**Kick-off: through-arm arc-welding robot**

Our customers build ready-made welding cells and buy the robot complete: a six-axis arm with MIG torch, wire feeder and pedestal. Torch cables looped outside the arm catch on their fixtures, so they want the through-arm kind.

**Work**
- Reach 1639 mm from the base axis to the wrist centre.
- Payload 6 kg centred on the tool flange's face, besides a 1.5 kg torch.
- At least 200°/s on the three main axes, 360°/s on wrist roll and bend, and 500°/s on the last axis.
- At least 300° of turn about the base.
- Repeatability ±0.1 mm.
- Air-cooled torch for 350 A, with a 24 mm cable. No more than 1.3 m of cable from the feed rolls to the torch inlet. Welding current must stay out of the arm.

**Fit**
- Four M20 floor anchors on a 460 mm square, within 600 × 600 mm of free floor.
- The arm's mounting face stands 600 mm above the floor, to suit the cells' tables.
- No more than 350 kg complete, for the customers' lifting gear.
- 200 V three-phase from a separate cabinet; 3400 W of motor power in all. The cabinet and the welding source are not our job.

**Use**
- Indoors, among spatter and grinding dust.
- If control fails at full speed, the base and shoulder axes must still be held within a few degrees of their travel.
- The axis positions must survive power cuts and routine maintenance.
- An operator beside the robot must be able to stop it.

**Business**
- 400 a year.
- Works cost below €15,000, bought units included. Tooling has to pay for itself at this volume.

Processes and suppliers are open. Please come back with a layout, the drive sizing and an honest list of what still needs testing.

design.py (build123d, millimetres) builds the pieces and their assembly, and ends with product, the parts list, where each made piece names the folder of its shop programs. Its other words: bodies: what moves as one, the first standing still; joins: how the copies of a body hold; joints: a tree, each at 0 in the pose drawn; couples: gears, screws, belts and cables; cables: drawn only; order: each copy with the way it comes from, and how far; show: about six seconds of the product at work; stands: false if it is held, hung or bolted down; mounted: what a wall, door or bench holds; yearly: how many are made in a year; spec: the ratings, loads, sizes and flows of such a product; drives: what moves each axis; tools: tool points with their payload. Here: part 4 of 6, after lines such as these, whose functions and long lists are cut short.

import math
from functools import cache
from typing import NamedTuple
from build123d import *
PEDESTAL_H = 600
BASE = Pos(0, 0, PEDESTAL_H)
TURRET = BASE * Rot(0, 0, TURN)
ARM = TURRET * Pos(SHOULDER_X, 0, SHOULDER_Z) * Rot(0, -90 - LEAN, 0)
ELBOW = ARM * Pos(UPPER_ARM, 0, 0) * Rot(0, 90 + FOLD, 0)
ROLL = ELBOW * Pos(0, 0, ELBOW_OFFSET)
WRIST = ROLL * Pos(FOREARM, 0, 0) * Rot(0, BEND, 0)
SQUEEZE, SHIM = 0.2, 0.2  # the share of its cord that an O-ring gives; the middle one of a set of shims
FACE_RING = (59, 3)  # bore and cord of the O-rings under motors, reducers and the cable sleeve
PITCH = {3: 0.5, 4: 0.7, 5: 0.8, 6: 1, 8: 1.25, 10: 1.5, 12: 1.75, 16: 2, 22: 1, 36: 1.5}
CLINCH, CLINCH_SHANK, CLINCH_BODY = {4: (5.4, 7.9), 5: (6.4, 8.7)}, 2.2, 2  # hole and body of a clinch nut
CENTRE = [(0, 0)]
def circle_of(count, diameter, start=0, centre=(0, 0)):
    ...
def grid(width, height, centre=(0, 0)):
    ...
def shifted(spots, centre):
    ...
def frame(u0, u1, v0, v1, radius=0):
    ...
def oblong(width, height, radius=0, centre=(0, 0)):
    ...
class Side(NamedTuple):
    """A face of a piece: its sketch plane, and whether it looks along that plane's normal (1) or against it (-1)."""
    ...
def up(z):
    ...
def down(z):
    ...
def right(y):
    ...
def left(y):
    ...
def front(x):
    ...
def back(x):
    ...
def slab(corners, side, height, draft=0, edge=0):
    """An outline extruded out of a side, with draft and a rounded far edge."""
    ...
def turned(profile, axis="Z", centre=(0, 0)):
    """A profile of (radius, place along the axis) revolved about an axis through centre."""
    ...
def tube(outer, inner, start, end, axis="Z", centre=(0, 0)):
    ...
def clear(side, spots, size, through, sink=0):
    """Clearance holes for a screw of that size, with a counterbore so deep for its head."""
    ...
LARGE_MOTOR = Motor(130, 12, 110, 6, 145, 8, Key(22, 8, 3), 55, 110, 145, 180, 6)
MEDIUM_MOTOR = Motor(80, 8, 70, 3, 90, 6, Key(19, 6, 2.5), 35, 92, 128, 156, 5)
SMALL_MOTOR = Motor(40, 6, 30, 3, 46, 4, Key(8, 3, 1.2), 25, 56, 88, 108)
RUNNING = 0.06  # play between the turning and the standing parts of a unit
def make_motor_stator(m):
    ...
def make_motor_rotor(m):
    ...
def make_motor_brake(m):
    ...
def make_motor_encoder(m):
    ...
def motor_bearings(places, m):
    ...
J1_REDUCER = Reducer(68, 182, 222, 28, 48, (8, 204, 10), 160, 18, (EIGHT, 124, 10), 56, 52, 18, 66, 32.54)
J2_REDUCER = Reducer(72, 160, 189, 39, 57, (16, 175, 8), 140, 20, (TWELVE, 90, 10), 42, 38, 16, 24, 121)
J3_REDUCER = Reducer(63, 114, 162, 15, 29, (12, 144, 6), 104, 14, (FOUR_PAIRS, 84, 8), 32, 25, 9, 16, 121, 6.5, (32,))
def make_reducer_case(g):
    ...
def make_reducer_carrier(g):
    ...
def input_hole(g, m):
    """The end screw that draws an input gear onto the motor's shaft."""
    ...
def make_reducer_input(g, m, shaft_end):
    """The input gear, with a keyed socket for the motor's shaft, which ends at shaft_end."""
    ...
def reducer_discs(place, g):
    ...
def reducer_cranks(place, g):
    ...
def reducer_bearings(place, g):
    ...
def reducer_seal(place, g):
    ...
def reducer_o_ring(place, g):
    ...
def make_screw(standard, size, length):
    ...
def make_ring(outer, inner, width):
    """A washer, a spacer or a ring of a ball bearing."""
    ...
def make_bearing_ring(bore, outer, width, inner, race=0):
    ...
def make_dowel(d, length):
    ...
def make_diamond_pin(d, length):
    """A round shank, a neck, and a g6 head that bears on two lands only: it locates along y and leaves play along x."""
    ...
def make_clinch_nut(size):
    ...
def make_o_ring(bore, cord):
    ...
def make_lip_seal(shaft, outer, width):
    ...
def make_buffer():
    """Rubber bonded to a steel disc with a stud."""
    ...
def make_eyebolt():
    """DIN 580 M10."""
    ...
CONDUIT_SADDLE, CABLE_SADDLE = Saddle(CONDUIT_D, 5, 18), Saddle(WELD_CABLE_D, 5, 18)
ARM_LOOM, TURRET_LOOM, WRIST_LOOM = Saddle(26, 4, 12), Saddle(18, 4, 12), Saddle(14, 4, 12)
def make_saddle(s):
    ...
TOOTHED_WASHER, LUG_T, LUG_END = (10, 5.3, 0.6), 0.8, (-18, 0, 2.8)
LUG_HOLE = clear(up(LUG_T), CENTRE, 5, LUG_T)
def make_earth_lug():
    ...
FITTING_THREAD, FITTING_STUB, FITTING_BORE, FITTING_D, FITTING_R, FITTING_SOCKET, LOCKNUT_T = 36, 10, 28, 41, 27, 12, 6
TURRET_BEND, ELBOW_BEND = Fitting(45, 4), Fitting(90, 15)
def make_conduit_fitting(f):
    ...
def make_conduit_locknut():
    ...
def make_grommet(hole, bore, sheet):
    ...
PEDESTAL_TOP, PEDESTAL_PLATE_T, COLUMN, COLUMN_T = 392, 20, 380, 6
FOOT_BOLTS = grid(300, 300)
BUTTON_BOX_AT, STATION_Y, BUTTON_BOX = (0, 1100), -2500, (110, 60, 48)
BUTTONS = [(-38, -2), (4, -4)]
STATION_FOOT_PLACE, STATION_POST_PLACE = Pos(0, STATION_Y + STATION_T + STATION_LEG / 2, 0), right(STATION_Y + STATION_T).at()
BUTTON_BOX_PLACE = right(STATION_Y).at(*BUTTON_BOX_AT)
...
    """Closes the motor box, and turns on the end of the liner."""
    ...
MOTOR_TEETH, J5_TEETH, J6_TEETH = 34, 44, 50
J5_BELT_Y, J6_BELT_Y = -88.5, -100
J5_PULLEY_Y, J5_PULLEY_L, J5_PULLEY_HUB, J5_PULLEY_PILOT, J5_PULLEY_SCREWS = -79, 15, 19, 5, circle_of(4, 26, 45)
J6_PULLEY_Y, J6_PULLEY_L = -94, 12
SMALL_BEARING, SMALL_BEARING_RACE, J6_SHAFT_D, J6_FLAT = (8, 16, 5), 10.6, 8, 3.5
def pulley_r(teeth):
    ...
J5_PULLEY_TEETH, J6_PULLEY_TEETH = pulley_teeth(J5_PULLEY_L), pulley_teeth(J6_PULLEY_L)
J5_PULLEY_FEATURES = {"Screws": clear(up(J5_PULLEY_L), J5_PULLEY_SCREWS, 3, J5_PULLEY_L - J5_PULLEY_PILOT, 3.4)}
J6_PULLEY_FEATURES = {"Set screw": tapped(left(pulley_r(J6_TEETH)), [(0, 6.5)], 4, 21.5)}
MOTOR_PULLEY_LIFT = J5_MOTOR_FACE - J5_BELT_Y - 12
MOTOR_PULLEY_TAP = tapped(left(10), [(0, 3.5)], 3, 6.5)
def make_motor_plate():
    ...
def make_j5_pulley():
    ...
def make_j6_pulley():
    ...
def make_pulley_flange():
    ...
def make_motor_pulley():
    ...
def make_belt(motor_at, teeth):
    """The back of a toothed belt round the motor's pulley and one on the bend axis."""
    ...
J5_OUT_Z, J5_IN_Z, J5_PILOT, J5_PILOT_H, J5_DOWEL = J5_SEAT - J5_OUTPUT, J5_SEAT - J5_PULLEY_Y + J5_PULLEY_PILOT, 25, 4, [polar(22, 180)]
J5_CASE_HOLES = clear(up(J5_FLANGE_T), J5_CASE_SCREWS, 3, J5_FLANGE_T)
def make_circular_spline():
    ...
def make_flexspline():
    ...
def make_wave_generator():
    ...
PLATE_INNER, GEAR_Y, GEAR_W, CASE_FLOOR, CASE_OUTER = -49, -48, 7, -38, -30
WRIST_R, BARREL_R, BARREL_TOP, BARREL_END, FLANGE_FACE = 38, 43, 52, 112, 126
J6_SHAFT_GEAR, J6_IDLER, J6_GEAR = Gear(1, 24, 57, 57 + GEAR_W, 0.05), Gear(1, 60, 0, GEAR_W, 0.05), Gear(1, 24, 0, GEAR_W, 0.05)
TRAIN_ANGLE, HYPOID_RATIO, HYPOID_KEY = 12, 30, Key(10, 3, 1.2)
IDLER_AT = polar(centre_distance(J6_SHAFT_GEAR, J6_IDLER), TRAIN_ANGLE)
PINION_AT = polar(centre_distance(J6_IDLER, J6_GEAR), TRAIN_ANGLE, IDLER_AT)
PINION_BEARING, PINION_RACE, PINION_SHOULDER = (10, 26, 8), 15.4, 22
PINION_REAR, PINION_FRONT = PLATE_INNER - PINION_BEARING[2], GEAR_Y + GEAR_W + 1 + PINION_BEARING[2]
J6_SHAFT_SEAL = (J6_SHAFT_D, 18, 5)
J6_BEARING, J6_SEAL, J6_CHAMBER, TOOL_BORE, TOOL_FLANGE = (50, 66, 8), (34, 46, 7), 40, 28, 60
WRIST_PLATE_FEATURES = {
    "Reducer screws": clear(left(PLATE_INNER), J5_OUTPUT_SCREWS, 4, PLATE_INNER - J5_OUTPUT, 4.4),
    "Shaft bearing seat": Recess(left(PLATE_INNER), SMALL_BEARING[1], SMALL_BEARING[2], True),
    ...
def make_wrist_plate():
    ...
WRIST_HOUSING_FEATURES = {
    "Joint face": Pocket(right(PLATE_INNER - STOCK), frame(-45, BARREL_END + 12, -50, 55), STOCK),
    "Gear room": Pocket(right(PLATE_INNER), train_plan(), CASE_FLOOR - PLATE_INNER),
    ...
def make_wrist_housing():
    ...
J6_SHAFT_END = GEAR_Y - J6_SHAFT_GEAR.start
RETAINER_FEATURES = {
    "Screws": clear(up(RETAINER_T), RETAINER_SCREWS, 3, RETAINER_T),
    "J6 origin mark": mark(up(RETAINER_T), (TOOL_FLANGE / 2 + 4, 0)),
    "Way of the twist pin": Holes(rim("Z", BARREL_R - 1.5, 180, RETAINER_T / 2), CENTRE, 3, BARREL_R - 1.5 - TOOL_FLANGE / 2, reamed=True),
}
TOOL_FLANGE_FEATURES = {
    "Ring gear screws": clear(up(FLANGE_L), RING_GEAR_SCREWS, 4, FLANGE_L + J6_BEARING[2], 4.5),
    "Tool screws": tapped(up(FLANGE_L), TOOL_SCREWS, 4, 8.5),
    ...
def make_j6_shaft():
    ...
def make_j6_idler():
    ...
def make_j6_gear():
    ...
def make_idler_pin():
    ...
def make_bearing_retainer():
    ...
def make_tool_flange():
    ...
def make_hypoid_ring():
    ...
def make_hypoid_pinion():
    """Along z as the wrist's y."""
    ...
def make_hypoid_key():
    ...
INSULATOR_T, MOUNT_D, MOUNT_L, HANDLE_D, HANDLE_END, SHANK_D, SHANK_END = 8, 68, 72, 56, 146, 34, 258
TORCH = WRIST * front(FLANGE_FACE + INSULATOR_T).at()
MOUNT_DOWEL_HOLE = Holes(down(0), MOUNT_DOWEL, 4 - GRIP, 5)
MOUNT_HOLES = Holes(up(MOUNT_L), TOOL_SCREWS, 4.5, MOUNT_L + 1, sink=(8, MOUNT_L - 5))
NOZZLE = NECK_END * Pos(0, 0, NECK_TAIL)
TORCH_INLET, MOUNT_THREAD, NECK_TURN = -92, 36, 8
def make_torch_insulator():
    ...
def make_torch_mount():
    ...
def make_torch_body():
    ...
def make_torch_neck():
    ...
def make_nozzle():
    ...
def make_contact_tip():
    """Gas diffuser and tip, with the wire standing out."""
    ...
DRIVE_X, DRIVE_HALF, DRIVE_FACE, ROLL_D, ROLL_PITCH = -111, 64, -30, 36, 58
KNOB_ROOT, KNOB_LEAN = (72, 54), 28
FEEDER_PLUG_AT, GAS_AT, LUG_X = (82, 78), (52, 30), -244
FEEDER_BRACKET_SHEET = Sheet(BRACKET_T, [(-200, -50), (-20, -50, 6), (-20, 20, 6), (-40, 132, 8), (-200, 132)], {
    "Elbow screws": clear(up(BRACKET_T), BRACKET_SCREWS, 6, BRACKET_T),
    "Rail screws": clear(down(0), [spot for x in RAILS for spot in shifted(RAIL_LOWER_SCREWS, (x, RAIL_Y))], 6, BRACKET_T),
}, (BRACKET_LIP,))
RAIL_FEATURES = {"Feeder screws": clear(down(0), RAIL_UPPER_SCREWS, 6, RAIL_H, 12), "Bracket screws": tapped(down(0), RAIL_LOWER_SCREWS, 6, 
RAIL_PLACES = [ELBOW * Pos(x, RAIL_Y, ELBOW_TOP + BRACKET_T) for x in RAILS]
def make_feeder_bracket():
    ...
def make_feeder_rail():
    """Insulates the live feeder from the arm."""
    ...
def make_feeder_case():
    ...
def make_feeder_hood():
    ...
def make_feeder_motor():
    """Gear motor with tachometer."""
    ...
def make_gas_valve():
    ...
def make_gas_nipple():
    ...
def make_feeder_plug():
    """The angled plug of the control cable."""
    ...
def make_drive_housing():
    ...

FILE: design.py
def make_drive_cover():
    with BuildPart() as cover:
        add(slab(frame(DRIVE_X - 60, DRIVE_X + 60, -2, 52, 4), right(-24), 7, edge=2))
        add(slab(frame(DRIVE_X - 52, DRIVE_X + 52, 8, 44, 8), right(-31), 7, 20))
    return cover.part


@cache
def make_feed_roll():
    r = ROLL_D / 2 - 0.2
    return turned([(0, -10), (r, -10), (r, -0.6), (r - 0.6, 0), (r, 0.6), (r, 10, -1), (0, 10)])


@cache
def make_pressure_arm():
    """The yoke and stem under a pressure knob, along z."""
    with BuildPart() as arm:
        add(slab(oblong(30, 26, 4), up(4), 12))
        add(tube(8, 0, 16, 24))
        add(tube(18, 0, 24, 27))
        add(tube(12, 0, -16, 16, "Y", (9, 10)))
    return arm.part


@cache
def make_pressure_knob():
    with BuildPart() as knob:
        add(turned([(0, 27), (10, 27), (10, 40), (14, 44), (13, 70, 2), (0, 70)]))
        add([tube(3, 0, 46, 70, centre=spot) for spot in circle_of(12, 28)], mode=Mode.SUBTRACT)
    return knob.part


def make_inlet_block():
    x = DRIVE_X - DRIVE_HALF
    with BuildPart() as block:
        add(slab([(x - 26, -22, 3), (x, -22), (x, 34), (x - 26, 34, 3)], right(16), 42))
        add(tube(15, 0, -33, -26, "Y", (x - 9, 4)))
        add(tube(4, 0, x - 26, x, "X"), mode=Mode.SUBTRACT)
    return block.part


def make_inlet_stud():
    """The brass inlet, which carries the lug of the welding cable."""
    x = DRIVE_X - DRIVE_HALF - 26
    with BuildPart() as stud:
        add(turned([(2, x), (11, x), (11, x - 14), (8, x - 14), (8, x - 60), (2, x - 60)], "X"))
        add(slab(circle_of(6, 27), back(x - 16), 14))
        add(tube(4, 0, x - 60, x, "X"), mode=Mode.SUBTRACT)
    return stud.part


def make_cable_lug():
    with BuildPart() as lug:
        add(slab([(-15, 15, 10), (-15, -22, 4), (15, -22, 4), (15, 15, 10)], front(LUG_X - 12), 22))
        add(tube(16, 0, LUG_X - 12, LUG_X + 10, "X"), mode=Mode.SUBTRACT)
    return lug.part


def make_wire_coupler():
    x = DRIVE_X - DRIVE_HALF - 86
    with BuildPart() as coupler:
        add(turned([(2, x), (13.5, x, -2), (13.5, x - 18, -1), (10, x - 18), (10, x - 26), (6, x - 28), (6, x - 44), (2, x - 44)], "X"))
        add([tube(2, 0, x - 15, x - 3, "X", spot) for spot in circle_of(16, 27.5)], mode=Mode.SUBTRACT)
    return coupler.part


def make_outlet_block():
    x = DRIVE_X + DRIVE_HALF
    with BuildPart() as block:
        add(slab([(x, -20), (x + 12, -42, 4), (x + 30, -42, 4), (x + 30, 32, 3), (x, 32)], right(20), 44))
        add(tube(4, 0, x, x + 30, "X"), mode=Mode.SUBTRACT)
    return block.part


def make_clamp_lever():
    """Locks the torch cable in the outlet."""
    with BuildPart() as lever:
        add(turned([(0, 0), (9, 0), (9, 16, 5), (0, 16)]))
        add(slab([(0, -5), (62, -3.5, 3), (62, 3.5, 3), (0, 5)], up(8), 7))
        with Locations((60, 0, 12)):
            Sphere(6.5)
    return lever.part


def make_cable_adapter():
    x = DRIVE_X + DRIVE_HALF + 30
    return turned([(2, x), (16, x), (16, x + 34, -2), (13.5, x + 36), (13.5, x + 76), (2, x + 76)], "X")


def knob_places(feeder=ROLL):
    return [feeder * Pos(DRIVE_X + side * KNOB_ROOT[0], -8, KNOB_ROOT[1]) * Rot(0, 0, 90 - 90 * side) * Rot(0, -KNOB_LEAN, 0) * Pos(0, 0, -8) for side in (-1, 1)]


# ================================================================ places
def spin(angle):
    return Rot(0, 0, angle)


def lift(height):
    return Pos(0, 0, height)


J1_PLACE, J1_CASE_PLACE = BASE * lift(J1_FACE), TURRET * lift(J1_FACE)
J2_PLACE, J2_CASE_PLACE = TURRET * right(J2_FACE).at(*SHOULDER), ARM * right(J2_FACE).at()
J3_PLACE, J3_CASE_PLACE = ELBOW * right(J3_FACE).at(), ARM * right(J3_FACE).at(*ELBOW_AXIS)
J5_CASE_PLACE, J5_OUTPUT_PLACE = ROLL * right(J5_SEAT).at(*BEND_AXIS), WRIST * right(J5_SEAT).at()
J4_BEARING_PLACE, J4_SHAFT_PLACE = ROLL * front(J4_BEARING_X).at(), ROLL * front(J4_SHAFT_FROM).at()
J4_HEAD_PLACE = ELBOW * front(J4_MOTOR_FACE).at(*J4_MOTOR_AT) * spin(J4_MOTOR_ANGLE - 90)
J6_END_PLACE, J6_BEARING_PLACE = WRIST * front(BARREL_END).at(), WRIST * front(BARREL_END - J6_BEARING[2]).at()

J1_MOTOR = TURRET * down(J1_MOTOR_FACE).at(*J1_MOTOR_AT)
J2_MOTOR = TURRET * right(BRACKET_LEFT).at(*SHOULDER) * spin(90)
J3_MOTOR = ELBOW * right(J3_MOTOR_FACE).at() * spin(90)
J4_MOTOR = J4_HEAD_PLACE * lift(-J4_HEAD_L)
J5_MOTOR, J6_MOTOR = ROLL * right(J5_MOTOR_FACE).at(*J5_MOTOR_AT), ROLL * right(J6_MOTOR_FACE).at(*J6_MOTOR_AT)
MEDIUM_MOTORS, WRIST_MOTORS, SMALL_MOTORS = [J1_MOTOR, J3_MOTOR], [J5_MOTOR, J6_MOTOR], [J4_MOTOR, J5_MOTOR, J6_MOTOR]

# Each gear is turned so that a tooth meets a gap of its mate.
J4_MESH = 180 / J4_PINION.teeth
J1_WHEEL_PLACE, J1_PINION_PLACE = TURRET * lift(J1_WHEEL_Z), J1_MOTOR * spin(-90) * lift(J1_PINION_LIFT)
J4_OUTPUT_PLACE = J4_HEAD_PLACE * spin(90 + J4_MESH)
J4_PINION_PLACE = J4_OUTPUT_PLACE * lift(J4_PINION_LIFT)
J4_SCISSOR_PLACE, J4_END_PLACE = J4_PINION_PLACE * lift(J4_PINION.end), J4_OUTPUT_PLACE * lift(J4_HEAD_END)
SPRING_PLACES = [J4_SCISSOR_PLACE * spin(angle) * Pos(SPRING_R, SPRING_FITTED / 2) * Rot(90, 0, 0) for angle in SPRING_ANGLES]
BUSH_PLACE = ROLL * front(HUB_REAR).at()
J5_PULLEY_PLACE = ROLL * right(J5_PULLEY_Y).at(*BEND_AXIS)
J6_PULLEY_PLACE = WRIST * right(J6_PULLEY_Y).at() * spin(180 + TRAIN_ANGLE)
PULLEY_RING_PLACES = [J5_PULLEY_PLACE * lift(J5_PULLEY_TEETH[1]), J6_PULLEY_PLACE * lift(J6_PULLEY_TEETH[1])]
J6_SHAFT_PLACE = WRIST * left(J6_SHAFT_END).at() * spin(-TRAIN_ANGLE)
J6_IDLER_PLACE = WRIST * left(GEAR_Y).at(*IDLER_AT) * spin(180 / J6_IDLER.teeth - TRAIN_ANGLE)
HYPOID_PLACE = WRIST * left(0).at(*PINION_AT) * spin(-TRAIN_ANGLE)
MOTOR_PULLEY_PLACES = [motor * lift(MOTOR_PULLEY_LIFT) for motor in WRIST_MOTORS]
SMALL_BEARING_PLACES = [J5_PULLEY_PLACE * lift(J5_PULLEY_L - SMALL_BEARING[2]), WRIST * right(PLATE_INNER).at(), J6_IDLER_PLACE]
PINION_BEARING_PLACES = [WRIST * right(y).at(*PINION_AT) for y in (PLATE_INNER, PINION_FRONT)]
PINION_END_PLACE = PINION_BEARING_PLACES[0] * lift(PINION_BEARING[2])
PINION_SHIM_PLACES = [PINION_END_PLACE, PINION_BEARING_PLACES[1] * lift(-SHIM)]
INSULATOR_PLACE = TORCH * lift(-INSULATOR_T)

J2_INPUT_PLACE = J2_PLACE * spin(90)
STOP_BLOCK_PLACE = TURRET * right(BRACKET_RIGHT).at(*SHOULDER)
BUFFER_PLACES = [STOP_BLOCK_PLACE * side.at() for side in BUFFER_SIDES]
FACE_RING_PLACES = [
    BASE * BASE_FEATURES["Groove under the carrier"].seat(),
    *[TURRET * TURRET_FEATURES[f"Groove under the {part}"].seat() for part in ("J1 motor", "J2 carrier", "J2 motor")],
    *[ELBOW * ELBOW_FEATURES[f"Groove under the {part}"].seat() for part in ("J3 carrier", "J3 motor")],
    BASE * BASE_FEATURES["Groove round the sleeve"].seat(),
]

NECK_PLACE = TORCH * Rot(0, 0, NECK_TURN)
NOZZLE_PLACE = NECK_PLACE * NOZZLE
PLUG_PLACES = [BOX_PLACE * PANEL.at(*spot) for spot in PLUGS]
ORIGIN_PLATE_PLACE = BASE * ORIGIN_SIDE.at()
TURRET_COVER_PLACE, TURRET_SIDE_PLACE = TURRET * lift(TUB_TOP), TURRET * right(TUB_SIDE).at()
ELBOW_COVER_PLACE, SIDE_PLATE_PLACE = ELBOW * right(ELBOW_LEFT + ELBOW_COVER_T).at(), ELBOW * right(ELBOW_RIGHT).at()
LAMP_PLACE, FEEDER_BRACKET_PLACE = ELBOW * right(ELBOW_RIGHT).at(*LAMP_AT), ELBOW * lift(ELBOW_TOP)
EYEBOLT_PLACES = [TURRET * up(EYE_POST_TOP).at(*EYE_POST) * spin(-45), TURRET * up(EYE_BLOCK_TOP).at(*EYE_BLOCK) * spin(50)]
FITTING_PLACES = [TURRET_COVER_PLACE * Pos(*TURRET_FITTING, TURRET_COVER_SHEET.thickness) * spin(TURRET_FITTING_TURN), ELBOW * front(ELBOW_FRONT).at(*ELBOW_FITTING) * spin(180)]
CONDUIT_SADDLES = [*[ARM * right(TUNNEL_FLOOR).at(*at) * spin(angle) for at, angle in ARM_SADDLES], CONDUIT_BRACKET_PLACE * down(0).at(*CONDUIT_SADDLE_AT) * spin(-90)]
CABLE_SADDLES = [CLAMP_PLACE * Pos(*LOWER_CLAMP[0], CLAMP_T) * spin(LOWER_CLAMP[1]), ARM_COVER_PLACE * COVER_LEG_SIDE.at(*COVER_LEG_SADDLE) * spin(90)]
ARM_LOOM_SADDLES = [BASE * RAMP.at(*BASE_ARM_LOOM), TURRET * up(TUB_FLOOR).at(*TUB_LOOM) * spin(-90)]
TURRET_LOOM_SADDLES = [BASE * RAMP.at(*BASE_TURRET_LOOM), TURRET * BRACKET_BACK.at(*BRACKET_LOOM)]
WRIST_LOOM_SADDLES = [ELBOW * left(ELBOW_LEFT + ELBOW_COVER_T).at(*ELBOW_LOOM) * spin(-90), ROLL * right(MOTOR_ROOM_LEFT).at(*FOREARM_LOOM)]
EARTH_PLACES = [BASE * RAMP.at(*EARTH_AT), BOX_PLACE * Side(BOX_LEFT.face(BOX_T), -1).at(*BOX_EARTH_AT, CLINCH_BODY)]
LUG_PLACES = [place * lift(TOOTHED_WASHER[2]) for place in EARTH_PLACES]
GAS_UNION_PLACE = REAR_COVER_PLACE * Pos(*GAS_UNION_AT, REAR_COVER_T)
FEED_ROLLS = [ROLL * right(0).at(*spot) for spot in grid(ROLL_PITCH, ROLL_D, (DRIVE_X, 0))]


# ================================================================ screws, nuts, washers and dowels
# Every screw goes in with medium thread locker, which also seals the plugs and the threads that end in grease.
# The roll bearing's inner ring and the wrist's gear case are bedded on liquid gasket.
class Fixing(NamedTuple):
    """Like standard parts, each on its seat; they go in against the seat's z."""

    standard: str
    size: int
    length: float
    seats: list

    @property
    def bought(self):
        names = {"ISO7089": "ISO7089 M{size}", "ISO7092": "hardened small washer ISO 7092 M{size}", "ISO7093": "large washer ISO 7093 M{size}", "ISO2338": "ISO2338 {size}x{length}", "diamond": "hardened and ground diamond dowel pin {size} x {length}, shank m6, head g6", "clinch": "clinch nut M{size} with long shank"}
        return names.get(self.standard, "{standard} M{size}x{length}").format(**self._asdict())

    def copies(self):
        if self.standard in WASHERS:
            return [seat * make_ring(*WASHERS[self.standard][self.size]) for seat in self.seats]
        if self.standard == "clinch":
            return [seat * make_clinch_nut(self.size) for seat in self.seats]
        if self.standard == "ISO2338":
            return [seat * make_dowel(self.size, self.length) for seat in self.seats]
        if self.standard == "diamond":
            return [seat * make_diamond_pin(self.size, self.length) for seat in self.seats]
        return [seat * make_screw(self.standard, self.size, self.length) for seat in self.seats]


WASHER, SMALL_WASHER, LARGE_WASHER = {4: (9, 4.3, 0.8), 16: (30, 17, 3)}, {5: (9, 5.3, 1), 8: (15, 8.4, 1.6)}, {5: (15, 5.3, 1.2), 6: (18, 6.4, 1.6)}
WASHERS = {"ISO7089": WASHER, "ISO7092": SMALL_WASHER, "ISO7093": LARGE_WASHER}


def seats(places, holes, height=0):
    return [place * seat for place in (places if isinstance(places, list) else [places]) for seat in holes.seats(height)]


def cap(size, length, *where):
    return Fixing("ISO4762", size, length, seats(*where))


def button(size, length, *where):
    return Fixing("ISO7380", size, length, seats(*where))


def grub(size, length, *where):
    return Fixing("ISO4026", size, length, seats(*where))


def washer(size, *where, standard="ISO7089"):
    return Fixing(standard, size, WASHERS[standard][size][2], seats(*where))


def nut(size, place, holes):
    """Clinch nuts on the far side of a sheet."""
    return Fixing("clinch", size, CLINCH_SHANK, [seat * Rot(180, 0, 0) for seat in seats(place, holes, 0.5 - holes.depth)])


def dowel(size, length, *where):
    return Fixing("ISO2338", size, length, seats(*where))


def diamond_pin(size, length, place, holes):
    """Clocks a piece that a pilot centres. It is pressed half way in with a relieved side toward the pilot, so their distance may scatter."""
    return Fixing("diamond", size, length, [seat * spin(math.degrees(math.atan2(v, u))) for seat, (u, v) in zip(seats(place, holes, -length / 2), holes.spots)])


FOOT_SEATS = clear(up(FOOT_SEAT), FOOT_BOLTS, 16, FOOT_SEAT)
ARM_COVER_SEATS = clear(up(ARM_COVER_T), ARM_COVER_SCREWS[2:], 6, ARM_COVER_T)
SLOT_SEATS = clear(up(PLATE_T), PLATE_SLOTS, 4, PLATE_T)
SPOOL_SEATS = SPOOL_FEATURES["Bearing screws"]._replace(side=front(SPOOL_SCREW_SEAT))
END_SEAT = clear(up(0), CENTRE, 5, 0)

FIXINGS = {
    "Button box screw": button(4, 6, BUTTON_BOX_PLACE, BUTTON_BOX_HOLES),
    "Foot washer": washer(16, BASE, FOOT_SEATS),
    "Foot bolt": Fixing("ISO4017", 16, 45, seats(BASE, FOOT_SEATS, WASHER[16][2])),
    "Origin plate screw": button(4, 6, ORIGIN_PLATE_PLACE, ORIGIN_PLATE_SHEET.features["Screw"]),
    "Sleeve screw": cap(4, 12, BASE * lift(DECK_UNDER), SLEEVE_FEATURES["Screws"]),
    "Stop screw": cap(12, 30, STOP_BLOCK_PLACE, J2_STOP_FEATURES["Screws"]),
    "Earth screw": cap(5, 8, LUG_PLACES[0], LUG_HOLE),
    "Box earth screw": cap(5, 6, LUG_PLACES[1], LUG_HOLE),
    "Earth nut": nut(5, BOX_PLACE, CONNECTOR_BOX_SHEET.features["Earth nut"]),
    "Arm loom screw": cap(4, 6, ARM_LOOM_SADDLES, ARM_LOOM.holes),
    "Turret loom screw": cap(4, 6, TURRET_LOOM_SADDLES, TURRET_LOOM.holes),
    "Wrist loom screw": cap(4, 6, WRIST_LOOM_SADDLES, WRIST_LOOM.holes),
    "Lid nut": nut(4, BOX_PLACE, CONNECTOR_BOX_SHEET.features["Lid nuts"]),
    "Socket nut": nut(4, BOX_PLACE, CONNECTOR_BOX_SHEET.features["Socket nuts"]),
    "Lip nut": nut(4, FLOOR_PLACE, BOX_FLOOR_SHEET.features["Lip nuts"]),
    "Arm cover nut": nut(5, ARM_COVER_PLACE, ARM_COVER_SHEET.features["Saddle nuts"]),
    "Clamp plate nut": nut(5, CLAMP_PLACE, CLAMP_SHEET.features["Saddle nuts"]),
    "Conduit bracket nut": nut(5, CONDUIT_BRACKET_PLACE, CONDUIT_BRACKET_SHEET.features["Saddle nuts"]),
    "Elbow cover nut": nut(4, ELBOW_COVER_PLACE, ELBOW_COVER_SHEET.features["Saddle nuts"]),
    "J1 carrier screw": cap(10, 35, BASE, BASE_FEATURES["Carrier screws"]),
    "Box screw": button(5, 10, BOX_PLACE, CONNECTOR_BOX_SHEET.features["Box screws"]),
    "Floor screw": button(5, 10, FLOOR_PLACE, BOX_FLOOR_SHEET.features["Floor screws"]),
    "Lip screw": button(4, 8, BOX_PLACE, CONNECTOR_BOX_SHEET.features["Floor screws"]),
    "Board screw": button(3, 6, BOARD_PLACE, BOARD_HOLES),

    "Lid screw": button(4, 8, LID_PLACE, BATTERY_LID_SHEET.features["Lid screws"]),
    "Battery screw": button(3, 6, LID_PLACE, BATTERY_LID_SHEET.features["Holder screws"]),
    "Socket screw": cap(4, 10, PLUG_PLACES, SOCKET_HOLES),
    "J1 case screw": cap(10, 35, J1_CASE_PLACE, J1_REDUCER.case_holes),
    "J1 wheel screw": cap(5, 12, J1_WHEEL_PLACE, J1_WHEEL_FEATURES["Screws"]),
    "J1 motor screw": cap(6, 16, J1_MOTOR, MEDIUM_MOTOR.holes),
    "J1 set screw": grub(5, 6, J1_PINION_PLACE, J1_PINION_FEATURES["Set screw"], -0.5),
    "Turret cover screw": button(4, 10, TURRET_COVER_PLACE, TURRET_COVER_SHEET.features["Screws"]),
    "Turret side screw": button(4, 8, TURRET_SIDE_PLACE, TURRET_SIDE_SHEET.features["Screws"]),
    "J2 carrier screw": cap(10, 25, TURRET, TURRET_FEATURES["J2 carrier screws"]),
    "J2 motor screw": cap(8, 25, J2_MOTOR, LARGE_MOTOR.holes),
    "J2 case screw": cap(8, 30, J2_CASE_PLACE, J2_REDUCER.case_holes),
    "J1 grease plug": grub(6, 8, TURRET, TURRET_FEATURES["J1 grease ports"]),
    "J2 end screw": cap(6, 50, J2_INPUT_PLACE, input_hole(J2_REDUCER, LARGE_MOTOR)),
    "J3 end screw": cap(5, 60, J3_PLACE, input_hole(J3_REDUCER, MEDIUM_MOTOR)),
    "J2 outlet plug": grub(8, 10, TURRET, TURRET_FEATURES["J2 grease outlet"], -1.2),
    "J3 outlet plug": grub(6, 8, ELBOW, ELBOW_FEATURES["J3 grease outlet"], -1),
    "J2 grease plug": grub(6, 8, ARM, ARM_FEATURES["J2 grease port"]),
    "J3 grease plug": grub(5, 6, ARM, ARM_FEATURES["J3 grease port"]),
    "J3 case screw": cap(6, 20, J3_CASE_PLACE, J3_REDUCER.case_holes),
    "Arm cover screw": button(6, 12, ARM_COVER_PLACE, ARM_COVER_SEATS),
    "Clamp plate screw": button(6, 16, CLAMP_PLACE, CLAMP_SHEET.features["Screws"]),
    "Small clamp plate screw": button(4, 6, CLAMP_PLACE, CLAMP_SHEET.features["Small screws"]),
    "Arm saddle screw": cap(5, 10, CONDUIT_SADDLES[:2], CONDUIT_SADDLE.holes),
    "Cable saddle screw": button(5, 8, CABLE_SADDLES, CABLE_SADDLE.holes),
    "J3 dowel": diamond_pin(8, 16, ELBOW, ELBOW_FEATURES["J3 dowel"]),
    "J3 carrier washer": washer(8, ELBOW, ELBOW_FEATURES["J3 carrier screws"], standard="ISO7092"),
    "J3 carrier screw": cap(8, 30, ELBOW, ELBOW_FEATURES["J3 carrier screws"], SMALL_WASHER[8][2]),
    "J3 motor screw": cap(6, 20, J3_MOTOR, MEDIUM_MOTOR.holes),
    "Elbow cover screw": button(4, 8, ELBOW_COVER_PLACE, ELBOW_COVER_SHEET.features["Screws"]),
    "Side plate screw": button(4, 8, SIDE_PLATE_PLACE, SIDE_PLATE_SHEET.features["Screws"]),
    "Rear cover screw": cap(4, 14, REAR_COVER_PLACE, REAR_COVER_FEATURES["Screws"]),
    "Feeder socket screw": cap(3, 8, FEEDER_SOCKET_PLACE, FEEDER_SOCKET_HOLES),
    "Conduit bracket screw": cap(5, 12, CONDUIT_BRACKET_PLACE, CONDUIT_BRACKET_SHEET.features["Screws"]),
    "Elbow saddle screw": button(5, 8, CONDUIT_SADDLES[2], CONDUIT_SADDLE.holes),
    "J4 grease plug": grub(6, 8, ELBOW, ELBOW_FEATURES["J4 grease ports"], -0.5),
    "Bush set screw": Fixing("ISO4026", 4, 25, [ROLL * up(LINER_D / 2 + 25).at(HUB_REAR + LINER_SCREW_AT, 0)]),
    "J4 bearing screw": cap(5, 20, J4_BEARING_PLACE, J4_OUTER_HOLES._replace(spots=J4_OUTER_SCREWS[1:])),
    "Gearhead screw": cap(5, 16, J4_HEAD_PLACE, J4_HEAD_HOLES),
    "J4 motor screw": cap(4, 12, J4_MOTOR, SMALL_MOTOR.holes),
    "J4 end washer": washer(6, J4_END_PLACE, END_SEAT, standard="ISO7093"),
    "J4 end screw": button(6, 12, J4_END_PLACE, END_SEAT, LARGE_WASHER[6][2]),
    "J4 gear screw": cap(5, 25, J4_SHAFT_PLACE, J4_SHAFT_FEATURES["Screws"]._replace(side=down(J4_GEAR.start))),
    "Spool washer": washer(5, ROLL, SPOOL_SEATS, standard="ISO7092"),
    "Spool screw": cap(5, 25, ROLL, SPOOL_SEATS, SMALL_WASHER[5][2]),
    "Forearm dowel": dowel(5, 16, ROLL, SPOOL_FEATURES["Dowel"], -8),
    "Forearm screw": cap(6, 30, ROLL, FOREARM_FEATURES["Spool screws"]._replace(side=front(FOREARM_SCREW_SEAT))),
    "Bend pin plug": grub(6, 6, ROLL, FOREARM_FEATURES["Way of the bend pin"]),
    "Guide screw": cap(4, 10, GUIDE_PLACE, GUIDE_HOLES),
    "Motor lid screw": button(4, 8, MOTOR_LID_PLACE, MOTOR_LID_SHEET.features["Screws"]),
    "Motor plate washer": washer(4, WRIST_MOTORS, SLOT_SEATS),
    "Motor plate screw": cap(4, 12, WRIST_MOTORS, SLOT_SEATS, WASHER[4][2]),
    "Wrist motor screw": cap(4, 10, WRIST_MOTORS, SMALL_MOTOR.holes),
    "Motor pulley set screw": grub(3, 6, MOTOR_PULLEY_PLACES, MOTOR_PULLEY_TAP),
    "J5 reducer screw": cap(3, 16, J5_CASE_PLACE, J5_CASE_HOLES),
    "J5 pulley screw": cap(3, 12, J5_PULLEY_PLACE, J5_PULLEY_FEATURES["Screws"]),
    "J6 set screw": grub(4, 12, J6_PULLEY_PLACE, J6_PULLEY_FEATURES["Set screw"], J6_FLAT + 12 - pulley_r(J6_TEETH)),
    "Forearm cover screw": cap(4, 12, ROLL, FOREARM_COVER_FEATURES["Screws"]._replace(side=right(COVER_SEAT))),
    "Wrist plate screw": cap(4, 10, WRIST, WRIST_PLATE_FEATURES["Reducer screws"]),
    "J5 dowel": diamond_pin(4, 10, WRIST, WRIST_PLATE_FEATURES["J5 dowel"]),
    "Wrist dowel": dowel(4, 14, WRIST, WRIST_PLATE_FEATURES["Dowels"], -7),
    "Gear case screw": cap(4, 20, WRIST, WRIST_HOUSING_FEATURES["Case screws"]),
    "Barrel screw": cap(4, 12, WRIST, WRIST_PLATE_FEATURES["Barrel screws"]),
    "J6 grease plug": button(5, 6, WRIST, WRIST_PLATE_FEATURES["Grease port"]),
    "J6 outlet plug": grub(5, 6, WRIST, WRIST_HOUSING_FEATURES["Grease outlet"], -1),
    "Pinion washer": washer(5, PINION_END_PLACE, END_SEAT, standard="ISO7093"),
    "Pinion end screw": button(5, 8, PINION_END_PLACE, END_SEAT, LARGE_WASHER[5][2]),
    "Retainer screw": cap(3, 12, J6_END_PLACE, RETAINER_FEATURES["Screws"]),
    "Ring gear screw": cap(4, 25, J6_END_PLACE, TOOL_FLANGE_FEATURES["Ring gear screws"]),
    "Tool dowel": dowel(4, 8, J6_END_PLACE, TOOL_FLANGE_FEATURES["Tool dowel"], -4.5),
    "Mount dowel": dowel(4, 8, TORCH, MOUNT_DOWEL_HOLE, -4.5),
    "Torch screw": cap(4, 20, TORCH, MOUNT_HOLES),
    "Feeder bracket screw": cap(6, 16, FEEDER_BRACKET_PLACE, FEEDER_BRACKET_SHEET.features["Elbow screws"]),
    "Rail screw": cap(6, 20, FEEDER_BRACKET_PLACE, FEEDER_BRACKET_SHEET.features["Rail screws"]),
    "Feeder screw": cap(6, 16, RAIL_PLACES, RAIL_FEATURES["Feeder screws"]),
}

if __name__ == "__main__":
    assembly = Compound(children=[
        make_pedestal_foot(),  # Pedestal foot-1
        *[spin(angle) * right(COLUMN_T - COLUMN / 2).at() * make_pedestal_wall() for angle in (0, 180)],  # Pedestal wall
        *[spin(angle) * right(COLUMN_T - COLUMN / 2).at() * make_pedestal_side() for angle in (90, 270)],  # Pedestal side
        lift(PEDESTAL_H - PEDESTAL_PLATE_T) * make_pedestal_top(),  # Pedestal top-1
        STATION_FOOT_PLACE * make_station_foot(),  # Station foot-1
        STATION_POST_PLACE * make_station_post(),  # Station post-1
        BUTTON_BOX_PLACE * make_button_box(),  # Button box-1
        BUTTON_BOX_PLACE * Pos(*BUTTONS[0], BUTTON_BOX[2]) * make_stop_button(),  # Stop button-1
        BUTTON_BOX_PLACE * Pos(*BUTTONS[1], BUTTON_BOX[2]) * make_reset_button(),  # Reset button-1
        BASE * make_base(),  # Base-1
        ORIGIN_PLATE_PLACE * make_origin_plate(),  # Origin plate-1
        BASE * lift(DECK_UNDER) * make_cable_sleeve(),  # Cable sleeve-1
        *[place * make_o_ring(*FACE_RING) for place in FACE_RING_PLACES],  # Face O-ring
        BASE * make_stop_pad(),  # Stop pad-1
        STOP_BLOCK_PLACE * make_stop_block(),  # Stop block-1
        *[place * make_buffer() for place in BUFFER_PLACES],  # Buffer
        *[place * make_saddle(ARM_LOOM) for place in ARM_LOOM_SADDLES],  # Arm loom clamp
        *[place * make_saddle(TURRET_LOOM) for place in TURRET_LOOM_SADDLES],  # Turret loom clamp
        *[place * make_saddle(WRIST_LOOM) for place in WRIST_LOOM_SADDLES],  # Wrist loom clamp
        *[place * make_ring(*TOOTHED_WASHER) for place in EARTH_PLACES],  # Earth washer
        *[place * make_earth_lug() for place in LUG_PLACES],  # Earth lug
        BOX_PLACE * make_connector_box(),  # Connector box-1
        FLOOR_PLACE * make_box_floor(),  # Box floor-1
        *[FLOOR_PLACE * Pos(*spot) * make_ring(4.2, 3, BOARD_LIFT) for spot in shifted(BOARD_SCREWS, BOARD_AT)],  # Board spacer
        BOARD_PLACE * make_battery_board(),  # Battery board-1
        LID_PLACE * make_battery_lid(),  # Battery lid-1
        LID_PLACE * Pos(*CELL_AT) * make_battery(),  # Battery-1
        LID_PLACE * Pos(*CELL_SOCKET_AT) * make_cell_socket(),  # Cell socket-1
        *[place * make_socket() for place in PLUG_PLACES],  # Socket
        PLUG_PLACES[0] * lift(SOCKET_H) * make_hood(LOW_HOOD),  # Power plug-1
        *[place * lift(SOCKET_H) * make_hood(HIGH_HOOD) for place in PLUG_PLACES[1:]],  # Signal plug
        J1_PLACE * make_reducer_carrier(J1_REDUCER),  # J1 carrier-1
        *reducer_discs(J1_PLACE, J1_REDUCER),  # J1 disc
        *reducer_cranks(J1_PLACE, J1_REDUCER),  # J1 crank
        J1_CASE_PLACE * make_reducer_case(J1_REDUCER),  # J1 case-1
        *reducer_bearings(J1_CASE_PLACE, J1_REDUCER),  # J1 main bearing
        reducer_seal(J1_CASE_PLACE, J1_REDUCER),  # J1 seal-1
        reducer_o_ring(J1_CASE_PLACE, J1_REDUCER),  # J1 O-ring-1
        J1_CASE_PLACE * make_j1_sun(),  # J1 sun-1
        J1_WHEEL_PLACE * make_j1_wheel(),  # J1 wheel-1
        J1_PINION_PLACE * make_j1_pinion(),  # J1 pinion-1
        TURRET * lift(J1_BEARING_Z) * make_bearing_ring(*J1_BEARING, True),  # J1 wheel bearing inner-1
        TURRET * lift(J1_BEARING_Z) * make_bearing_ring(*J1_BEARING, False),  # J1 wheel bearing outer-1
        TURRET * down(J1_BEARING_Z + J1_BEARING[2] + 1 + J1_SEAL[2]).at() * make_lip_seal(*J1_SEAL),  # Sleeve seal-1
        TURRET * make_turret(),  # Turret-1
        TURRET_COVER_PLACE * make_turret_cover(),  # Turret cover-1
        TURRET_SIDE_PLACE * make_turret_side_cover(),  # Turret side cover-1
        TURRET_COVER_PLACE * Pos(*CAP_AT, TURRET_COVER_SHEET.thickness) * make_port_cap(),  # Port cap-1
        *[place * make_eyebolt() for place in EYEBOLT_PLACES],  # Eyebolt
        FITTING_PLACES[0] * make_conduit_fitting(TURRET_BEND),  # Conduit fitting-1
        FITTING_PLACES[0] * lift(-TURRET_COVER_SHEET.thickness - LOCKNUT_T) * make_conduit_locknut(),  # Conduit locknut-1
        FITTING_PLACES[1] * make_conduit_fitting(ELBOW_BEND),  # Conduit elbow-1
        J2_MOTOR * make_motor_stator(LARGE_MOTOR),  # Large stator-1
        J2_MOTOR * make_motor_rotor(LARGE_MOTOR),  # Large rotor-1
        J2_MOTOR * make_motor_brake(LARGE_MOTOR),  # Large brake-1
        J2_MOTOR * make_motor_encoder(LARGE_MOTOR),  # Large encoder-1
        *motor_bearings([J2_MOTOR], LARGE_MOTOR),  # Large motor bearing
        *[place * make_motor_stator(MEDIUM_MOTOR) for place in MEDIUM_MOTORS],  # Medium stator
        *[place * spin(-90) * make_motor_rotor(MEDIUM_MOTOR) for place in MEDIUM_MOTORS],  # Medium rotor
        *[place * make_motor_brake(MEDIUM_MOTOR) for place in MEDIUM_MOTORS],  # Medium brake
        *[place * make_motor_encoder(MEDIUM_MOTOR) for place in MEDIUM_MOTORS],  # Medium encoder
        *motor_bearings(MEDIUM_MOTORS, MEDIUM_MOTOR),  # Medium motor bearing
        *[place * make_motor_stator(SMALL_MOTOR) for place in SMALL_MOTORS],  # Small stator
        *[place * make_motor_rotor(SMALL_MOTOR) for place in SMALL_MOTORS],  # Small rotor
        *[place * make_motor_brake(SMALL_MOTOR) for place in SMALL_MOTORS],  # Small brake
        *[place * make_motor_encoder(SMALL_MOTOR) for place in SMALL_MOTORS],  # Small encoder
        *motor_bearings(SMALL_MOTORS, SMALL_MOTOR),  # Small motor bearing
        J2_PLACE * make_reducer_carrier(J2_REDUCER),  # J2 carrier-1
        *reducer_discs(J2_PLACE, J2_REDUCER),  # J2 disc
        *reducer_cranks(J2_PLACE, J2_REDUCER),  # J2 crank
        J2_CASE_PLACE * make_reducer_case(J2_REDUCER),  # J2 case-1
        *reducer_bearings(J2_CASE_PLACE, J2_REDUCER),  # J2 main bearing
        reducer_seal(J2_CASE_PLACE, J2_REDUCER),  # J2 seal-1
        reducer_o_ring(J2_CASE_PLACE, J2_REDUCER),  # J2 O-ring-1
        J2_INPUT_PLACE * make_reducer_input(J2_REDUCER, LARGE_MOTOR, LARGE_MOTOR.shaft_length + J2_FACE - BRACKET_LEFT),  # J2 input gear-1
        ARM * make_upper_arm(),  # Upper arm-1
        ARM_COVER_PLACE * make_arm_cover(),  # Arm cover-1
        CLAMP_PLACE * make_clamp_plate(),  # Clamp plate-1
        *[place * make_saddle(CONDUIT_SADDLE) for place in CONDUIT_SADDLES],  # Conduit saddle
        *[place * make_saddle(CABLE_SADDLE) for place in CABLE_SADDLES],  # Cable saddle
        J3_PLACE * make_reducer_carrier(J3_REDUCER),  # J3 carrier-1
        *reducer_discs(J3_PLACE, J3_REDUCER),  # J3 disc
        *reducer_cranks(J3_PLACE, J3_REDUCER),  # J3 crank
        J3_CASE_PLACE * make_reducer_case(J3_REDUCER),  # J3 case-1
        *reducer_bearings(J3_CASE_PLACE, J3_REDUCER),  # J3 main bearing
        reducer_seal(J3_CASE_PLACE, J3_REDUCER),  # J3 seal-1
        reducer_o_ring(J3_CASE_PLACE, J3_REDUCER),  # J3 O-ring-1
        J3_PLACE * make_reducer_input(J3_REDUCER, MEDIUM_MOTOR, MEDIUM_MOTOR.shaft_length + J3_FACE - J3_MOTOR_FACE),  # J3 input gear-1
        ELBOW * make_elbow(),  # Elbow-1
        ELBOW_COVER_PLACE * make_elbow_cover(),  # Elbow cover-1
        *[ELBOW * left(ELBOW_LEFT).at(*spot) * make_grommet(*GROMMET, ELBOW_COVER_T) for spot in ELBOW_GROMMETS],  # Grommet
        SIDE_PLATE_PLACE * make_side_plate(),  # Side plate-1
        REAR_COVER_PLACE * make_elbow_rear_cover(),  # Elbow rear cover-1
        FEEDER_SOCKET_PLACE * make_feeder_socket(),  # Feeder socket-1
        GAS_UNION_PLACE * make_gas_union(),  # Gas union-1
        LAMP_PLACE * make_lamp_body(),  # Lamp body-1
        LAMP_PLACE * make_lamp_lens(),  # Lamp lens-1
        CONDUIT_BRACKET_PLACE * make_conduit_bracket(),  # Conduit bracket-1
        J4_BEARING_PLACE * make_j4_bearing_outer(),  # J4 bearing outer-1
        J4_BEARING_PLACE * make_j4_bearing_inner(),  # J4 bearing inner-1
        ROLL * back(DRUM_FRONT - 2).at() * make_lip_seal(*J4_FRONT_SEAL),  # J4 front seal-1
        ROLL * front(HUB_REAR + BUSH_L).at() * make_lip_seal(*J4_REAR_SEAL),  # J4 rear seal-1
        J4_SHAFT_PLACE * make_j4_shaft(),  # J4 shaft-1
        BUSH_PLACE * make_cable_bush(),  # Cable bush-1
        BUSH_PLACE * lift(LINER_LIP) * make_cable_liner(),  # Cable liner-1

        J4_HEAD_PLACE * lift(J4_HEAD_GLAND / 2) * make_o_ring(*J4_HEAD_RING),  # Gearhead O-ring-1
        J4_PINION_PLACE * make_j4_pinion(),  # J4 pinion-1
        J4_SCISSOR_PLACE * make_j4_scissor_gear(),  # J4 scissor gear-1
        *[place * make_scissor_spring() for place in SPRING_PLACES],  # Scissor spring
        J4_HEAD_PLACE * make_gearhead_case(),  # Gearhead case-1
        J4_OUTPUT_PLACE * make_gearhead_carrier(),  # Gearhead carrier-1
        J4_HEAD_PLACE * make_gearhead_sun(),  # Gearhead sun-1
        ROLL * make_spool(),  # Spool-1
        ROLL * front(SPOOL_SEAT + 4).at() * make_ring(*WEAR_SLEEVE),  # Wear sleeve-1
        ROLL * make_forearm(),  # Forearm-1
        ROLL * make_forearm_cover(),  # Forearm cover-1
        MOTOR_LID_PLACE * make_motor_lid(),  # Motor lid-1
        GUIDE_PLACE * make_cable_guide(),  # Cable guide-1
        *[place * make_motor_plate() for place in WRIST_MOTORS],  # Motor plate
        *[place * make_motor_pulley() for place in MOTOR_PULLEY_PLACES],  # Motor pulley
        ROLL * right(J5_BELT_Y).at() * make_belt(J5_MOTOR_AT, J5_TEETH),  # J5 belt-1
        ROLL * right(J6_BELT_Y).at() * make_belt(J6_MOTOR_AT, J6_TEETH),  # J6 belt-1
        J5_PULLEY_PLACE * make_j5_pulley(),  # J5 pulley-1
        J6_PULLEY_PLACE * make_j6_pulley(),  # J6 pulley-1
        *[place * make_pulley_flange() for place in PULLEY_RING_PLACES],  # Pulley flange
        J5_CASE_PLACE * make_circular_spline(),  # Circular spline-1
        J5_CASE_PLACE * make_wave_generator(),  # Wave generator-1
        J5_OUTPUT_PLACE * make_flexspline(),  # Flexspline-1
        *[place * make_ring(SMALL_BEARING_RACE, SMALL_BEARING[0], SMALL_BEARING[2]) for place in SMALL_BEARING_PLACES],  # Small bearing inner
        *[place * make_ring(SMALL_BEARING[1], SMALL_BEARING_RACE + RUNNING, SMALL_BEARING[2]) for place in SMALL_BEARING_PLACES],  # Small bearing outer
        *[place * make_bearing_ring(*PINION_BEARING, True, PINION_RACE) for place in PINION_BEARING_PLACES],  # Pinion bearing inner
        *[place * make_bearing_ring(*PINION_BEARING, False, PINION_RACE) for place in PINION_BEARING_PLACES],  # Pinion bearing outer
        WRIST * left(J5_OUTPUT - J5_PILOT_H).at() * make_lip_seal(*J6_SHAFT_SEAL),  # J6 shaft seal-1
        WRIST * make_wrist_plate(),  # Wrist plate-1
        WRIST * make_wrist_housing(),  # Wrist housing-1
        J6_SHAFT_PLACE * make_j6_shaft(),  # J6 shaft-1
        WRIST * left(PLATE_INNER).at(*IDLER_AT) * make_idler_pin(),  # Idler pin-1
        J6_IDLER_PLACE * make_j6_idler(),  # J6 idler-1
        HYPOID_PLACE * lift(GEAR_Y) * make_j6_gear(),  # J6 gear-1
        HYPOID_PLACE * make_hypoid_pinion(),  # Hypoid pinion-1
        HYPOID_PLACE * make_hypoid_key(),  # Hypoid key-1
        *[place * make_ring(PINION_BEARING[1] - 0.2, PINION_SHOULDER, SHIM) for place in PINION_SHIM_PLACES],  # Pinion shim
        J6_BEARING_PLACE * lift(-SHIM) * make_ring(J6_BEARING[1] - 0.2, 62, SHIM),  # Flange shim-1
        J6_BEARING_PLACE * make_hypoid_ring(),  # Hypoid ring-1
        J6_BEARING_PLACE * make_bearing_ring(*J6_BEARING, True),  # J6 bearing inner-1
        J6_BEARING_PLACE * make_bearing_ring(*J6_BEARING, False),  # J6 bearing outer-1
        J6_BEARING_PLACE * lift(-J6_CHAMBER - J6_SEAL[2]) * make_lip_seal(*J6_SEAL),  # J6 seal-1
        J6_END_PLACE * make_bearing_retainer(),  # Bearing retainer-1
        J6_END_PLACE * make_tool_flange(),  # Tool flange-1
        INSULATOR_PLACE * make_torch_insulator(),  # Torch insulator-1
        TORCH * make_torch_mount(),  # Torch mount-1
        TORCH * make_torch_body(),  # Torch body-1
        NECK_PLACE * make_torch_neck(),  # Torch neck-1
        NOZZLE_PLACE * make_nozzle(),  # Gas nozzle-1
        NOZZLE_PLACE * make_contact_tip(),  # Contact tip-1
        FEEDER_BRACKET_PLACE * make_feeder_bracket(),  # Feeder bracket-1
        *[place * make_feeder_rail() for place in RAIL_PLACES],  # Feeder rail
        ROLL * make_feeder_case(),  # Feeder case-1
        ROLL * make_feeder_hood(),  # Feeder hood-1
        ROLL * make_feeder_motor(),  # Feeder motor-1
        ROLL * make_gas_valve(),  # Gas valve-1
        ROLL * make_gas_nipple(),  # Gas nipple-1
        ROLL * make_feeder_plug(),  # Feeder plug-1
        ROLL * make_drive_housing(),  # Drive housing-1
        ROLL * make_drive_cover(),  # Drive cover-1
        *[place * make_feed_roll() for place in FEED_ROLLS],  # Feed roll
        *[place * make_pressure_arm() for place in knob_places()],  # Pressure arm
        *[place * make_pressure_knob() for place in knob_places()],  # Pressure knob
        ROLL * make_inlet_block(),  # Inlet block-1
        ROLL * make_inlet_stud(),  # Inlet stud-1
        ROLL * make_cable_lug(),  # Cable lug-1
        ROLL * make_wire_coupler(),  # Wire coupler-1
        ROLL * make_outlet_block(),  # Outlet block-1
        ROLL * right(-24).at(DRIVE_X + DRIVE_HALF + 17, -10) * spin(-80) * make_clamp_lever(),  # Clamp lever-1
        ROLL * make_cable_adapter(),  # Cable adapter-1
        *FIXINGS["Button box screw"].copies(),  # Button box screw
        *FIXINGS["Foot washer"].copies(),  # Foot washer
        *FIXINGS["Foot bolt"].copies(),  # Foot bolt
        *FIXINGS["Origin plate screw"].copies(),  # Origin plate screw
        *FIXINGS["Sleeve screw"].copies(),  # Sleeve screw
        *FIXINGS["Stop screw"].copies(),  # Stop screw
        *FIXINGS["Earth screw"].copies(),  # Earth screw
        *FIXINGS["Box earth screw"].copies(),  # Box earth screw
        *FIXINGS["Earth nut"].copies(),  # Earth nut
        *FIXINGS["Arm loom screw"].copies(),  # Arm loom screw
        *FIXINGS["Turret loom screw"].copies(),  # Turret loom screw
        *FIXINGS["Wrist loom screw"].copies(),  # Wrist loom screw
        *FIXINGS["Lid nut"].copies(),  # Lid nut
        *FIXINGS["Socket nut"].copies(),  # Socket nut
        *FIXINGS["Lip nut"].copies(),  # Lip nut
        *FIXINGS["Arm cover nut"].copies(),  # Arm cover nut
        *FIXINGS["Clamp plate nut"].copies(),  # Clamp plate nut
        *FIXINGS["Conduit bracket nut"].copies(),  # Conduit bracket nut
        *FIXINGS["Elbow cover nut"].copies(),  # Elbow cover nut
        *FIXINGS["J1 carrier screw"].copies(),  # J1 carrier screw
        *FIXINGS["Box screw"].copies(),  # Box screw
        *FIXINGS["Floor screw"].copies(),  # Floor screw
        *FIXINGS["Lip screw"].copies(),  # Lip screw
        *FIXINGS["Board screw"].copies(),  # Board screw
        *FIXINGS["Lid screw"].copies(),  # Lid screw
        *FIXINGS["Battery screw"].copies(),  # Battery screw
        *FIXINGS["Socket screw"].copies(),  # Socket screw
        *FIXINGS["J1 case screw"].copies(),  # J1 case screw
        *FIXINGS["J1 wheel screw"].copies(),  # J1 wheel screw
        *FIXINGS["J1 motor screw"].copies(),  # J1 motor screw
        *FIXINGS["J1 set screw"].copies(),  # J1 set screw
        *FIXINGS["Turret cover screw"].copies(),  # Turret cover screw
        *FIXINGS["Turret side screw"].copies(),  # Turret side screw
        *FIXINGS["J2 carrier screw"].copies(),  # J2 carrier screw
        *FIXINGS["J2 motor screw"].copies(),  # J2 motor screw
        *FIXINGS["J2 case screw"].copies(),  # J2 case screw
        *FIXINGS["J1 grease plug"].copies(),  # J1 grease plug
        *FIXINGS["J2 end screw"].copies(),  # J2 end screw
        *FIXINGS["J3 end screw"].copies(),  # J3 end screw
        *FIXINGS["J2 outlet plug"].copies(),  # J2 outlet plug
        *FIXINGS["J3 outlet plug"].copies(),  # J3 outlet plug
        *FIXINGS["J2 grease plug"].copies(),  # J2 grease plug
        *FIXINGS["J3 grease plug"].copies(),  # J3 grease plug
        *FIXINGS["J3 case screw"].copies(),  # J3 case screw
        *FIXINGS["Arm cover screw"].copies(),  # Arm cover screw
        *FIXINGS["Clamp plate screw"].copies(),  # Clamp plate screw
        *FIXINGS["Small clamp plate screw"].copies(),  # Small clamp plate screw
        *FIXINGS["Arm saddle screw"].copies(),  # Arm saddle screw
        *FIXINGS["Cable saddle screw"].copies(),  # Cable saddle screw
        *FIXINGS["J3 dowel"].copies(),  # J3 dowel
        *FIXINGS["J3 carrier washer"].copies(),  # J3 carrier washer
        *FIXINGS["J3 carrier screw"].copies(),  # J3 carrier screw
        *FIXINGS["J3 motor screw"].copies(),  # J3 motor screw
        *FIXINGS["Elbow cover screw"].copies(),  # Elbow cover screw
        *FIXINGS["Side plate screw"].copies(),  # Side plate screw
        *FIXINGS["Rear cover screw"].copies(),  # Rear cover screw
        *FIXINGS["Feeder socket screw"].copies(),  # Feeder socket screw
        *FIXINGS["Conduit bracket screw"].copies(),  # Conduit bracket screw
        *FIXINGS["Elbow saddle screw"].copies(),  # Elbow saddle screw
        *FIXINGS["J4 grease plug"].copies(),  # J4 grease plug
        *FIXINGS["Bush set screw"].copies(),  # Bush set screw
        *FIXINGS["J4 bearing screw"].copies(),  # J4 bearing screw
        *FIXINGS["Gearhead screw"].copies(),  # Gearhead screw
        *FIXINGS["J4 motor screw"].copies(),  # J4 motor screw
        *FIXINGS["J4 end washer"].copies(),  # J4 end washer
        *FIXINGS["J4 end screw"].copies(),  # J4 end screw
        *FIXINGS["J4 gear screw"].copies(),  # J4 gear screw
        *FIXINGS["Spool washer"].copies(),  # Spool washer
        *FIXINGS["Spool screw"].copies(),  # Spool screw
        *FIXINGS["Forearm dowel"].copies(),  # Forearm dowel
        *FIXINGS["Forearm screw"].copies(),  # Forearm screw
        *FIXINGS["Bend pin plug"].copies(),  # Bend pin plug
        *FIXINGS["Guide screw"].copies(),  # Guide screw
        *FIXINGS["Motor lid screw"].copies(),  # Motor lid screw
        *FIXINGS["Motor plate washer"].copies(),  # Motor plate washer
        *FIXINGS["Motor plate screw"].copies(),  # Motor plate screw
        *FIXINGS["Wrist motor screw"].copies(),  # Wrist motor screw
        *FIXINGS["Motor pulley set screw"].copies(),  # Motor pulley set screw
        *FIXINGS["J5 reducer screw"].copies(),  # J5 reducer screw
        *FIXINGS["J5 pulley screw"].copies(),  # J5 pulley screw
        *FIXINGS["J6 set screw"].copies(),  # J6 set screw
        *FIXINGS["Forearm cover screw"].copies(),  # Forearm cover screw
        *FIXINGS["Wrist plate screw"].copies(),  # Wrist plate screw
        *FIXINGS["J5 dowel"].copies(),  # J5 dowel
        *FIXINGS["Wrist dowel"].copies(),  # Wrist dowel
        *FIXINGS["Gear case screw"].copies(),  # Gear case screw
        *FIXINGS["Barrel screw"].copies(),  # Barrel screw
        *FIXINGS["J6 grease plug"].copies(),  # J6 grease plug
        *FIXINGS["J6 outlet plug"].copies(),  # J6 outlet plug
        *FIXINGS["Pinion washer"].copies(),  # Pinion washer
        *FIXINGS["Pinion end screw"].copies(),  # Pinion end screw
        *FIXINGS["Retainer screw"].copies(),  # Retainer screw
        *FIXINGS["Ring gear screw"].copies(),  # Ring gear screw
        *FIXINGS["Tool dowel"].copies(),  # Tool dowel
        *FIXINGS["Mount dowel"].copies(),  # Mount dowel
        *FIXINGS["Torch screw"].copies(),  # Torch screw
        *FIXINGS["Feeder bracket screw"].copies(),  # Feeder bracket screw
        *FIXINGS["Rail screw"].copies(),  # Rail screw
        *FIXINGS["Feeder screw"].copies(),  # Feeder screw
    ])


# ================================================================ product
GREY, IVORY, BLACK, STEEL = "#55585a paint", "#cbc6b2 paint", "black paint", "steel"


def made(name, material, finish=None, **more):
    return {name: {"folder": name.lower().replace(" ", "_"), "material": material, **({"finish": finish} if finish else {}), **more}}


def unit(bought, *parts):
    """The parts of one bought unit: (name, finish, grams) and, if it has any, its threads."""
    return {name: {"bought": bought, "finish": finish, "grams": grams, **({"threads": threads[0]} if threads else {})} for name, finish, grams, *threads in parts}


def point(place, *local):
    return [round(value, 3) for value in (place * Pos(*local or (0, 0, 0))).position]


def way(place, local=(0, 0, 1)):
    return [round(value, 6) for value in (place * Pos(*local)).position - place.position]


def female(holes):
    return [{"male": False, "d": holes.d, "pitch": PITCH[holes.d], "from": point(seat), "to": point(seat, 0, 0, -holes.thread)} for seat in holes.seats()]


def thread(male, d, start, end):
    return [{"male": male, "d": d, "pitch": PITCH[d], "from": [0, 0, start], "to": [0, 0, end]}]


def motor(size, rating, stator, rotor, brake, encoder, bearing, *threads):
    bought = f"AC servo motor 200 V {rating}, with shaft seal, 24 V brake and absolute encoder"
    return unit(bought, (f"{size} stator", BLACK, stator), (f"{size} rotor", STEEL, rotor, *threads), (f"{size} brake", "#8d9092 paint", brake), (f"{size} encoder", "#8d9092 plastic", encoder), (f"{size} motor bearing", STEEL, bearing))


def reducer(joint, g, bought, case, carrier, disc, crank, bearing, sun):
    parts = [(f"{joint} case", STEEL, case), (f"{joint} carrier", STEEL, carrier, female(g.hub_taps)), (f"{joint} disc", STEEL, disc), (f"{joint} crank", STEEL, crank), (f"{joint} main bearing", STEEL, bearing)]
    rubber = unit(bought, (f"{joint} seal", "black rubber", 40), (f"{joint} O-ring", "black rubber", 2))
    return {**unit(bought, *parts, sun), **{name: {**piece, "material": "rubber NBR"} for name, piece in rubber.items()}}


def rubber(name, bought, grams, *threads):
    return {name: {**unit(bought, (name, "black rubber", grams, *threads))[name], "material": "rubber NBR"}}


S235, DC01, DUCTILE, A356, AL6061, GEAR_STEEL, CRMO, LAMINATE = "mild steel S235", "steel DC01", "ductile iron", "aluminium A356", "aluminium 6061-T6", "case-hardening steel 16MnCr5", "alloy steel 42CrMo4", "phenolic laminate"
PIECES = {
    **made("Pedestal foot", S235, BLACK), **made("Pedestal wall", S235, BLACK), **made("Pedestal side", S235, BLACK), **made("Pedestal top", S235, BLACK),
    **made("Station foot", S235, BLACK), **made("Station post", S235, BLACK),
    **made("Base", DUCTILE, GREY), **made("Origin plate", "stainless steel 304"), **made("Cable sleeve", "steel C45"),
    **made("Connector box", DC01, GREY), **made("Box floor", DC01, GREY), **made("Battery lid", DC01, BLACK), **made("Battery board", "FR4"),
    **made("Turret", DUCTILE, GREY), **made("Stop block", "steel C45", "blackened steel"), **made("Turret cover", DC01, GREY), **made("Turret side cover", DC01, GREY),
    **made("J1 wheel", GEAR_STEEL), **made("J1 pinion", GEAR_STEEL),
    **made("Upper arm", A356, IVORY), **made("Arm cover", DC01, IVORY), **made("Clamp plate", DC01, IVORY),
    **made("Elbow", A356, IVORY), **made("Elbow cover", DC01, IVORY), **made("Side plate", DC01, IVORY), **made("Elbow rear cover", AL6061, IVORY), **made("Conduit bracket", DC01, IVORY),
    **made("J4 shaft", GEAR_STEEL), **made("J4 pinion", GEAR_STEEL), **made("J4 scissor gear", GEAR_STEEL), **made("Scissor spring", "spring steel"),
    **made("Cable bush", "acetal (POM)", "black plastic"), **made("Cable liner", "acetal (POM)", "black plastic"),
